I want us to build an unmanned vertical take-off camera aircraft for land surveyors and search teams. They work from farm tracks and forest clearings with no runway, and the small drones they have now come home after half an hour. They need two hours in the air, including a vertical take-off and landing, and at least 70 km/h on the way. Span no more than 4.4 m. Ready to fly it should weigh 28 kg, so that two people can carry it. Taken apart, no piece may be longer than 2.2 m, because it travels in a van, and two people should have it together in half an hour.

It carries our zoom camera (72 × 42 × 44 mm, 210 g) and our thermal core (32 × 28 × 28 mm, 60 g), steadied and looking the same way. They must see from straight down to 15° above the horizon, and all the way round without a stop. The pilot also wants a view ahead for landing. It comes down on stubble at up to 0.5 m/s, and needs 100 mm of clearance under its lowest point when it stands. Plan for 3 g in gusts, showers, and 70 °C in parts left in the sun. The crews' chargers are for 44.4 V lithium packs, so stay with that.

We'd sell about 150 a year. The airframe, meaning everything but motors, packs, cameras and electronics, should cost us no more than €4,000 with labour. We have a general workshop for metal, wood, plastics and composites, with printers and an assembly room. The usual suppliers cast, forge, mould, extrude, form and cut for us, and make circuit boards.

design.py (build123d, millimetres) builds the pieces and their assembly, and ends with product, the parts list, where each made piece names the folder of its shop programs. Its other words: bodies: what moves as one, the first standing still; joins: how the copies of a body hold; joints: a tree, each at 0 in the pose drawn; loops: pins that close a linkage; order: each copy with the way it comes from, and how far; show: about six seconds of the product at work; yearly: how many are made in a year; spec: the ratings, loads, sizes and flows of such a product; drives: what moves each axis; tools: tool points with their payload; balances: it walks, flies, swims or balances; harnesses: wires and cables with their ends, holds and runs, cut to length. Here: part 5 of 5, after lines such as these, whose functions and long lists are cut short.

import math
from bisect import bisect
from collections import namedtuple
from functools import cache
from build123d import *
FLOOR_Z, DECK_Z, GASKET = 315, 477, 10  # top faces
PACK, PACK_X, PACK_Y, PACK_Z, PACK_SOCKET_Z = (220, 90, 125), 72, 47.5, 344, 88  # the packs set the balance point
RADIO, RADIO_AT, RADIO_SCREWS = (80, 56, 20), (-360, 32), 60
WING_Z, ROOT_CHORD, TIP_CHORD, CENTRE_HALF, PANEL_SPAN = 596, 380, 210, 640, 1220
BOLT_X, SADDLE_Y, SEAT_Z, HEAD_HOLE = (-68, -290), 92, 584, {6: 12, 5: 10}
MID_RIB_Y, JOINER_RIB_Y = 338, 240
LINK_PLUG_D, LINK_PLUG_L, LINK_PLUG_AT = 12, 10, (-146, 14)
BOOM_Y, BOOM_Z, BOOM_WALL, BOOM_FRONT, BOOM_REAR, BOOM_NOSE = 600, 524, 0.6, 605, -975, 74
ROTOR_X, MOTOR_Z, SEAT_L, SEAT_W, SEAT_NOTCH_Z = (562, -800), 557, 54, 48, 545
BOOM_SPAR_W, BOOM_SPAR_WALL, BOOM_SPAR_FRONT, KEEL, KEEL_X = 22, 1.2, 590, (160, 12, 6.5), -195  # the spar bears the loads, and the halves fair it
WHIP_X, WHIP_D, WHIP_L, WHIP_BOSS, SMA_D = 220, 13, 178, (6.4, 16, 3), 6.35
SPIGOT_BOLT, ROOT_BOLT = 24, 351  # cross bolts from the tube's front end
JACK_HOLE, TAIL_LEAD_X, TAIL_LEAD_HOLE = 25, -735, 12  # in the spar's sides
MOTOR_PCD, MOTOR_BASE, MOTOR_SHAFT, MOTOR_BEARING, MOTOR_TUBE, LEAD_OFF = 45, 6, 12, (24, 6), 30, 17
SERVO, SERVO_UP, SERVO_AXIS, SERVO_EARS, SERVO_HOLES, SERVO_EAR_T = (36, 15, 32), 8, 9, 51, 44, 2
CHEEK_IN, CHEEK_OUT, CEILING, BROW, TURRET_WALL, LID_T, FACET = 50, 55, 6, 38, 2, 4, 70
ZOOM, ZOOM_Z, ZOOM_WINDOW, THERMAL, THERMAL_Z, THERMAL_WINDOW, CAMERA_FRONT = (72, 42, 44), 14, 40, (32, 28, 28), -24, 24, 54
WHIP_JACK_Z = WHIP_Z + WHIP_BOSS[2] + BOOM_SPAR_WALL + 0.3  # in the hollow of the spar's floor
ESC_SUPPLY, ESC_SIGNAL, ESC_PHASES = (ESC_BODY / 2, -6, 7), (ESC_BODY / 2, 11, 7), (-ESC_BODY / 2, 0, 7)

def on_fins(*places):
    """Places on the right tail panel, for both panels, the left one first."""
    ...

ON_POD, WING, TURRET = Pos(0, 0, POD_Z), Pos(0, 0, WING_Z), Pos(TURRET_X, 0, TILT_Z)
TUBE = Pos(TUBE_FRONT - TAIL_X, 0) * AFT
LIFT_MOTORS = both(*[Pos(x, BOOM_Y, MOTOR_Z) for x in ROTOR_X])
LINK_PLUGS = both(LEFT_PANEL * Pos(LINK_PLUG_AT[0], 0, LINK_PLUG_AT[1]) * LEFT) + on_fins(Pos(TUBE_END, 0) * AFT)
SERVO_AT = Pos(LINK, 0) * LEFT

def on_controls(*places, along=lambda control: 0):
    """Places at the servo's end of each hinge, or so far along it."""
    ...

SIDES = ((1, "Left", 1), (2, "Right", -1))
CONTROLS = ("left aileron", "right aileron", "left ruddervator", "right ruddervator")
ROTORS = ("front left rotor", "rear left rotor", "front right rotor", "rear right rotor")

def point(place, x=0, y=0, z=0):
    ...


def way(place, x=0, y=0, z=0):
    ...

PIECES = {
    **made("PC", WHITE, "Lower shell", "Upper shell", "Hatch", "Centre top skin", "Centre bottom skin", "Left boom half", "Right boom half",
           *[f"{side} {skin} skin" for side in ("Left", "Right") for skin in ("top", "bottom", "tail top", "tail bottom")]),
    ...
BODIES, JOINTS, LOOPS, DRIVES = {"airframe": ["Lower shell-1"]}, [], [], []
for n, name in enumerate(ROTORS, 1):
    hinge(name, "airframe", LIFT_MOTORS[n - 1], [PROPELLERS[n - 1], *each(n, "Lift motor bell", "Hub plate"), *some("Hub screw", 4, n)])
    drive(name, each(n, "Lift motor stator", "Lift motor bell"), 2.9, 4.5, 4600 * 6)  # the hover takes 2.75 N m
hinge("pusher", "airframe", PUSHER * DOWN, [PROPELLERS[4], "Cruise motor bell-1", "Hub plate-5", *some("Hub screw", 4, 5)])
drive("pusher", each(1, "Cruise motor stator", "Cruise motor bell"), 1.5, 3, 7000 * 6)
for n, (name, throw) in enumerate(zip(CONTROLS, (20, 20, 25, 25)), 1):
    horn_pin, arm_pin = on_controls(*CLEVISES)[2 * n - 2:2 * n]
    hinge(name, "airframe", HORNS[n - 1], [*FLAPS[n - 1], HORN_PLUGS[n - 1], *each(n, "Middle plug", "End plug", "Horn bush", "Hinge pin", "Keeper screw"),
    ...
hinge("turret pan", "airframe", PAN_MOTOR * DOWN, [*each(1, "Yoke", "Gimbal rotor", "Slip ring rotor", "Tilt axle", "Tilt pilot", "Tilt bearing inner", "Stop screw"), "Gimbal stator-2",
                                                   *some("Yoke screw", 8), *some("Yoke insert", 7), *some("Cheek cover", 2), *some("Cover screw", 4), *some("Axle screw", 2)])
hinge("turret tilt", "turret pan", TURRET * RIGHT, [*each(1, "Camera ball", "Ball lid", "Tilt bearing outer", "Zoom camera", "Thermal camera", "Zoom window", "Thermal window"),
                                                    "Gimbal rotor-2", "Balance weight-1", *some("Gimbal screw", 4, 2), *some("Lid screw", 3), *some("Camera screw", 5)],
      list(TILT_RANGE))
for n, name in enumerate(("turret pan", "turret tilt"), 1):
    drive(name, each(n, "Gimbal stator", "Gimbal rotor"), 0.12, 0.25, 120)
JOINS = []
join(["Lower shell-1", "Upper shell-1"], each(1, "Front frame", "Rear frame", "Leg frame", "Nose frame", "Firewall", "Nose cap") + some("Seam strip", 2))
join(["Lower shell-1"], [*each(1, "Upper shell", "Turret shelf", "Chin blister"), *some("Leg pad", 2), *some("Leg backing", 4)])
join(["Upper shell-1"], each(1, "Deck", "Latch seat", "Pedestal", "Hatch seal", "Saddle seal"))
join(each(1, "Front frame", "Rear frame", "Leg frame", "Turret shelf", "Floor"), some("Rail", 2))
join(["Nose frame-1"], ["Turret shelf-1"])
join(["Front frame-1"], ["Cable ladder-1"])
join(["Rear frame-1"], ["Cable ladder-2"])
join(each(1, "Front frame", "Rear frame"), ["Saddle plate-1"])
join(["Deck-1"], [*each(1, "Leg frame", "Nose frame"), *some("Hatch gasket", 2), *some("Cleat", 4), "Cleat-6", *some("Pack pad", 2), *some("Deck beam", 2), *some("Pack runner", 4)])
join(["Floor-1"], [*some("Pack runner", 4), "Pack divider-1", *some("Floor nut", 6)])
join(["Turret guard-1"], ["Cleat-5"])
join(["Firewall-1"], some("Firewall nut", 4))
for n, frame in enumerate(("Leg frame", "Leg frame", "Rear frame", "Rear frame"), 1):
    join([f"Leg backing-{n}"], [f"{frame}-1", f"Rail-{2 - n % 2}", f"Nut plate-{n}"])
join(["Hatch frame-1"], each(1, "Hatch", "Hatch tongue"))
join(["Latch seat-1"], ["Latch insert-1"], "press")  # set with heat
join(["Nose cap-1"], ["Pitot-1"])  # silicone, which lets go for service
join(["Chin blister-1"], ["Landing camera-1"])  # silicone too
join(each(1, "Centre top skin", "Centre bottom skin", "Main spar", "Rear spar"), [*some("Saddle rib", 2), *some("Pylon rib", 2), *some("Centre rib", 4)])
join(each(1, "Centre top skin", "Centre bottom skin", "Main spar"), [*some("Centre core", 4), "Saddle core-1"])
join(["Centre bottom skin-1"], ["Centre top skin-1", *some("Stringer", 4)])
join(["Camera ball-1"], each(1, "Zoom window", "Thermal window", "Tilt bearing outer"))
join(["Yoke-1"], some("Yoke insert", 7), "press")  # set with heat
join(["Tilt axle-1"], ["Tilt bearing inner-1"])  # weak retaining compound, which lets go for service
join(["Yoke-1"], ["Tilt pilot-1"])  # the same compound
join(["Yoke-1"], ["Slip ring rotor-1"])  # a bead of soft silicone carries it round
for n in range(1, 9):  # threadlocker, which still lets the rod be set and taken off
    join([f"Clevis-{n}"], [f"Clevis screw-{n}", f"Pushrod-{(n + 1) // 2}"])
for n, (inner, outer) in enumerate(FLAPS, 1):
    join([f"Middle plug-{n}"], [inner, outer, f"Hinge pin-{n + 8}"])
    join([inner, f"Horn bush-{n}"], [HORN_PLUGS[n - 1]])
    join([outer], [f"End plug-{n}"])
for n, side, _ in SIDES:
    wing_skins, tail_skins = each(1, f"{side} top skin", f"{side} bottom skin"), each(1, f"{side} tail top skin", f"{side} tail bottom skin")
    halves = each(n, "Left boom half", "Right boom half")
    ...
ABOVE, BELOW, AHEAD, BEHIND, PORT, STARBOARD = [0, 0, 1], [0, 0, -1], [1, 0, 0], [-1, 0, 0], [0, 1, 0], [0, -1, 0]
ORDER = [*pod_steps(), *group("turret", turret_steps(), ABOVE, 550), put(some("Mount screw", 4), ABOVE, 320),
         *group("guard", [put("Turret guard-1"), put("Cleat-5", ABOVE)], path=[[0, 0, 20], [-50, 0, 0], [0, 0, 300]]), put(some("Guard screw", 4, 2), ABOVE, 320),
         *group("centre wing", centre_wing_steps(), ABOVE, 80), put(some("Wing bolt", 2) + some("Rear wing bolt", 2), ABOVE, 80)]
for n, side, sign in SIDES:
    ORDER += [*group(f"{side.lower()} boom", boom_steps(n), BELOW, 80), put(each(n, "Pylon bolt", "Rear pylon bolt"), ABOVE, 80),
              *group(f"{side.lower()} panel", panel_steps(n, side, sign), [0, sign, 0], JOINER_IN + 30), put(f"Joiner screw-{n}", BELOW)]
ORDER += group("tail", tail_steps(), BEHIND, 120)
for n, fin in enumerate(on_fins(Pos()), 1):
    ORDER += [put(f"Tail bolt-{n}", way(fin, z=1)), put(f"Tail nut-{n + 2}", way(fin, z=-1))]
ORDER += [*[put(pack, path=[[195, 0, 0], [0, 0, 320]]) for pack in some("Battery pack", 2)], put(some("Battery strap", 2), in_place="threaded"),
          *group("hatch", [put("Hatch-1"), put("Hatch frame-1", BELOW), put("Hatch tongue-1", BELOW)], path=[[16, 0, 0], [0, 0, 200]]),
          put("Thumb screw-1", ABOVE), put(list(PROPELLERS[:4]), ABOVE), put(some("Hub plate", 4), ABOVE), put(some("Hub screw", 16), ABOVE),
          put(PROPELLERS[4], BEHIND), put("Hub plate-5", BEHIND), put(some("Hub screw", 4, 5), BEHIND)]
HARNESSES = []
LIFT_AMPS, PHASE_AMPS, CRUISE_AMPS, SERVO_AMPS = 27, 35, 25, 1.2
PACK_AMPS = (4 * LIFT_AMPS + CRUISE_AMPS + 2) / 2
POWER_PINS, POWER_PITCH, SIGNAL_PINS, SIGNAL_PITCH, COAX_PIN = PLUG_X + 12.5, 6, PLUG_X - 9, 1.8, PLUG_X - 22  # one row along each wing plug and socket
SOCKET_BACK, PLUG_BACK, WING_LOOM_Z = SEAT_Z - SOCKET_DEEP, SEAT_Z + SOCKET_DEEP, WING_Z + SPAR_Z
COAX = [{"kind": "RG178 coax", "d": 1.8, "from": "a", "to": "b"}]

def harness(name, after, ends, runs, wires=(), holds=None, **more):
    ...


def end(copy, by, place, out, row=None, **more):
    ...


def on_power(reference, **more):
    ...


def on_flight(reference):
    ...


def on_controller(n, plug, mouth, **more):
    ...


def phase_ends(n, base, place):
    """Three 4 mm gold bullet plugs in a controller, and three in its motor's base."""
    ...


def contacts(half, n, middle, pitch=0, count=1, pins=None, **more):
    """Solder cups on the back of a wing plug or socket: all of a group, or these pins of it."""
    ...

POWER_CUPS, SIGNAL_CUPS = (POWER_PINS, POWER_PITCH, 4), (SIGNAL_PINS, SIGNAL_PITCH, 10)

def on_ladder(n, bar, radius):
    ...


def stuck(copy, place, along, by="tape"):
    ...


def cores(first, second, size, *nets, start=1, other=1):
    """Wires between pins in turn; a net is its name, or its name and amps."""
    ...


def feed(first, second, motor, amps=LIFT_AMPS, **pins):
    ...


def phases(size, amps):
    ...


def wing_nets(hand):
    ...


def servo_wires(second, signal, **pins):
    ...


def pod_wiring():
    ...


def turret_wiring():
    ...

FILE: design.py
def side_wiring(n, side, sign):
    """From a pack and the boards, through the wing, to the pylon and the aileron."""
    outward, inward, hand = [0, sign, 0], [0, -sign, 0], side[0]
    saddle, pylon = 2 * n - 1, 2 * n

    def plugs(*cups):
        return {"a": contacts("plug", saddle, *cups), "b": contacts("plug", pylon, *cups)}

    def in_rib(x, radius):
        return {"g": stuck(f"Centre rib-{n}", (x, sign * MID_RIB_Y, WING_LOOM_Z - 10 + radius), outward, "glue")}

    def through_ribs(x):
        return ["a", 280, [x, sign * (SADDLE_Y + 6), WING_LOOM_Z + 2], "g", 265, [x, sign * (BOOM_Y - 50), WING_LOOM_Z + 2], "b"]

    harness(f"{side} pack lead", "Battery strap-1", {"p": on_power(f"J{2 * n - 1}", by="ring M5", out=AHEAD), "m": on_power(f"J{2 * n}", by="ring M5", out=AHEAD),
                                                     "b": end(f"Battery pack-{n}", "SB50", (PACK_X + PACK[0] / 2, sign * PACK_Y, PACK_Z + PACK_SOCKET_Z), AHEAD, PORT,
                                                              amps=120, keyed="both packs are alike, and either plug serves")},
            [["p", 190, [225, sign * 28, 494], "b"], ["m", 185, [225, sign * 50, 494], "b"]],
            [["GND", "m.1", "b.1", "AWG8 silicone black", PACK_AMPS], ["PACK+", "p.1", "b.2", "AWG8 silicone red", PACK_AMPS]])
    harness(f"{side} feed", "@saddle", {**{key: on_power(f"J{2 * n + k}", keyed="the outlets are alike, and either serves") for k, key in ((3, "a"), (4, "c"))},
                                        "b": contacts("socket", saddle, *POWER_CUPS)},
            [{"via": ["a", 145, [35, sign * 56, 535], "t"], "cover": "twisted"}, {"via": ["c", 145, [35, sign * 32, 535], "t"], "cover": "twisted"},
             ["t", 145, [-145, sign * 68, 532], "b"]],
            feed("a", "b", f"FRONT_{hand}") + feed("c", "b", f"REAR_{hand}", other=3), {"t": on_ladder(1, 2 * sign, 6)})
    harness(f"{side} pod signals", "@saddle", {"a": on_flight(f"J{n + 1}"), "b": contacts("socket", saddle, *SIGNAL_CUPS)},
            [{"via": ["a", 230, "b"], "cover": "braid"}], cores("a", "b", "AWG24 PTFE", *wing_nets(hand)))
    harness(f"{side} pod coax", "@saddle", {"a": end("Data radio-1", "SMA", (RADIO_AT[0] - 20, RADIO_AT[1] + sign * 14, FLOOR_Z + RADIO[2]), ABOVE,
                                                     keyed="both ports are alike"), "b": contacts("socket", saddle, COAX_PIN)},
            [["b", 90, [-228, sign * 60, 541], "t", 275, [-360, sign * 30, 480], "a"]], holds={"t": on_ladder(2, 2 * sign, 1.2)}, cables=COAX)

    harness(f"{side} wing supply", "Rear spar-1", plugs(*POWER_CUPS), [{"via": through_ribs(POWER_PINS - 2), "cover": "ties"}],
            feed("a", "b", f"FRONT_{hand}") + feed("a", "b", f"REAR_{hand}", start=3, other=3), in_rib(POWER_PINS - 2, 6))
    harness(f"{side} wing coax", "Rear spar-1", plugs(COAX_PIN), [through_ribs(COAX_PIN + 2)], holds=in_rib(COAX_PIN + 2, 1.5), cables=COAX)
    socket = LINK_PLUGS[n - 1]
    harness(f"{side} wing signals", "Rear spar-1",
            {"a": contacts("plug", saddle, *SIGNAL_CUPS), "b": contacts("plug", pylon, *SIGNAL_CUPS, range(4, 11)),
             "c": end(f"Servo socket-{n}", "solder", point(socket, z=-LINK_PLUG_L), inward, AHEAD, pitch=2.5)},
            [{"via": through_ribs(SIGNAL_PINS), "cover": "twisted"},
             {"via": ["g", 315, [POWER_PINS, sign * 420, WING_LOOM_Z + 10], [-152, sign * 500, WING_LOOM_Z], point(socket, z=-70), "c"], "cover": "twisted"}],
            servo_wires("c", f"AILERON_{hand}") + cores("a", "b", "AWG24 PTFE", *wing_nets(hand))[3:], in_rib(SIGNAL_PINS, 2.5))

    for k, name, after, route, holds in (
            (n, "aileron", f"Wing cove spar-{n}", [240, "g", 175],
             {"g": stuck(f"Joiner rib-{n}", (-157, sign * (CENTRE_HALF + JOINER_RIB_Y), WING_Z + 6.5), outward, "glue")}),
            (n + 2, "rudder", f"@tail servo {n}", [100, point(on_fins(Pos(-98, 18))[n - 1])], None)):
        plug, servo = LINK_PLUGS[k - 1], on_controls(SERVO_AT)[k - 1]
        harness(f"{side} {name} lead", after, {"a": end(f"Servo plug-{k}", "lead", point(plug, z=LINK_PLUG_L), way(plug, z=1), way(plug, x=1), pitch=2.5),
                                               "b": end(f"Servo case-{k}", "JST PH 3", point(servo, -20, 0, SERVO_UP - SERVO[2]), way(servo, z=-1), way(servo, x=1))},
                [{"via": ["a", *route, "b"], "cover": "twisted"}], servo_wires("b", f"{name.upper()}_{hand}"), holds)


def boom_wiring(n, side, sign):
    """Everything runs beside the spar, and is laid before the halves go on: the front motor's leads on its left, the rear one's on its right."""
    after, hand, front, rear = f"@pylon socket {n}", side[0], 2 * n - 1, 2 * n

    def spot(x, y, z):
        return [x, sign * BOOM_Y + y, z]

    def socket(*cups):  # soldered before its shelf is bonded in
        return contacts("socket", rear, *cups, after=f"Wing socket-{rear}")

    def on_spar(x, flank, z, radius, along):
        return stuck(f"Boom spar-{n}", spot(x, flank * (BOOM_SPAR_W / 2 + radius), z), along)

    def over_spar(flank, *places):
        """The way to the flank that the socket doesn't lie over."""
        return [spot(x, flank * y, z) for x, y, z in places if flank == sign]

    for k, motor, pins, route in ((front, "front", (1, 2), [(175, 155)[n - 1], *over_spar(1, (-205, -17, 548), (-238, 0, 561)), spot(-268, 19, 542), spot(-283, 21, 524)]),
                                  (rear, "rear", (3, 4), [(90, 195)[n - 1], *over_spar(-1, (-150, -17, 548), (-118, 0, 561), (-112, 19, 535)), spot(-158, -19, 515)])):
        harness(f"{side} {motor} supply", after, {"a": socket(*POWER_CUPS, pins), "b": on_controller(k, "XT60", ESC_SUPPLY, keyed="each lead reaches its own socket only")},
                [["a", *route, "b"]], feed("a", "b", f"{motor.upper()}_{hand}", start=pins[0]))
    for k, motor, flank, along, stations in ((front, "front", 1, AHEAD, range(-40, 441, 120)), (rear, "rear", -1, BEHIND, range(-406, -679, -136))):
        ends = phase_ends(k, f"Lift motor base-{k}", LIFT_MOTORS[k - 1] * Pos(0, flank * LEAD_OFF))
        holds = {f"t{j}": on_spar(x, flank, BOOM_Z, 5.2, along) for j, x in enumerate(stations, 1)}
        lengths = [148, *[abs(stations.step) + 3] * (len(stations) - 1)]
        harness(f"{side} {motor} phases", after, ends, [["a", *[step for pair in zip(lengths, holds) for step in pair], 145, "b"]], phases("AWG12 silicone", PHASE_AMPS), holds)
    harness(f"{side} boom coax", after, {"a": socket(COAX_PIN), "b": end(f"Whip jack-{n}", "lead", spot(WHIP_X + 4.6, 0, WHIP_JACK_Z + 5), AHEAD)},
            [["a", (155, 215)[n - 1], *over_spar(-1, (-224, -16, 555), (-240, 0, 562), (-228, 18, 552)), spot(-200, -15, 538), "s", 255, spot(BOLT_X[0], -18, 530), "t", 150,
              spot(WHIP_X, -10, BOOM_Z + 2), spot(WHIP_X + 26, 0, 514), "b"]],
            holds={"s": on_spar(-95, -1, 510, 1.2, AHEAD), "t": on_spar(140, -1, BOOM_Z, 1.2, AHEAD)}, cables=COAX)
    harness(f"{side} boom signals", after, {"a": socket(*SIGNAL_CUPS, range(7, 11)), "b": on_controller(front, "JST PH 2", ESC_SIGNAL),
                                            "c": on_controller(rear, "JST PH 2", ESC_SIGNAL, keyed="a label marks the rear one")},
            [["a", (125, 105)[n - 1], *over_spar(1, (-196, 0, 561), (-212, 16, 556)), spot(-235, 15, 537), spot(-263, 16, 531), "b"],
             ["a", (60, 90)[n - 1], *over_spar(-1, (-193, 0, 561), (-190, 16, 555)), spot(-183, -16, 533), "c"]],
            cores("a", "b", "AWG26 PTFE", f"FRONT_{hand}", "GND", start=7) + cores("a", "c", "AWG26 PTFE", f"REAR_{hand}", "GND", start=9))
    harness(f"{side} tail lead", after, {"a": socket(*SIGNAL_CUPS, range(4, 7)),
                                         "b": end(f"Servo socket-{n + 2}", "lead", point(LINK_PLUGS[n + 1], z=-LINK_PLUG_L), AHEAD, PORT, pitch=2.5)},
            [{"via": ["a", (175, 155)[n - 1], *over_spar(1, (-207, 0, 561)), spot(-235, 20, 565), spot(BOLT_X[1], 19, 556), "s", 190, "t", 190, "u", 585, spot(TAIL_LEAD_X, 10, BOOM_Z),
                      spot(ROTOR_X[1], 0, BOOM_Z + 5), point(on_fins(TUBE * Pos(0, 7, SPIGOT_BOLT))[n - 1]), "b"], "cover": "twisted"}],
            servo_wires("b", f"RUDDER_{hand}", start=4), {key: on_spar(x, 1, z, 1.4, BEHIND) for key, x, z in (("s", -340, 540), ("t", -520, BOOM_Z), ("u", -700, BOOM_Z))})


pod_wiring()
turret_wiring()
for each_side in SIDES:
    side_wiring(*each_side)
    boom_wiring(*each_side)


# ---------------------------------------------------------------- Product

def spin(turns):
    """Diagonal rotors turn the same way."""
    return {name: 360 * turns * hand for name, hand in zip(ROTORS, (-1, 1, 1, -1))}


def deflect(*angles):
    return dict(zip(CONTROLS, angles))


product = {
    "name": "Vertical take-off camera aircraft",
    "yearly": 150,
    "pieces": PIECES,
    "bodies": BODIES,
    "joins": JOINS,
    "joints": JOINTS,
    "loops": LOOPS,
    "drives": DRIVES,
    "balances": True,  # it flies; on the ground it stands on its four shoes
    "tools": [{"on": "Zoom window-1", "at": point(TURRET, FACET, 0, ZOOM_Z), "payload_kg": 0}],  # the line of sight; the turret itself is the payload
    "order": ORDER,
    "harnesses": HARNESSES,
    "show": [{"move": {**spin(3), "turret tilt": -90}, "seconds": 1.5},
             {"move": {**spin(7), "pusher": 1080, "turret tilt": -20, **deflect(20, 20, 25, -25)}, "seconds": 1.5, "steady": True},
             {"move": {"pusher": 2880, "turret pan": -120, "turret tilt": -45, **deflect(-20, -20, -25, 25)}, "seconds": 1.5, "steady": True},
             {"move": {**spin(10), "pusher": 3600, "turret pan": 0, "turret tilt": 0, **deflect(0, 0, 0, 0)}, "seconds": 1.5}],
    "spec": {"grams": 28000,
             "volts": 44.4, "run_hours": 2,
             "loads": [{"on": f"Lift motor base-{n}", "newtons": 132, "way": ABOVE, "at": point(place)} for n, place in enumerate(LIFT_MOTORS, 1)]},  # full thrust
}
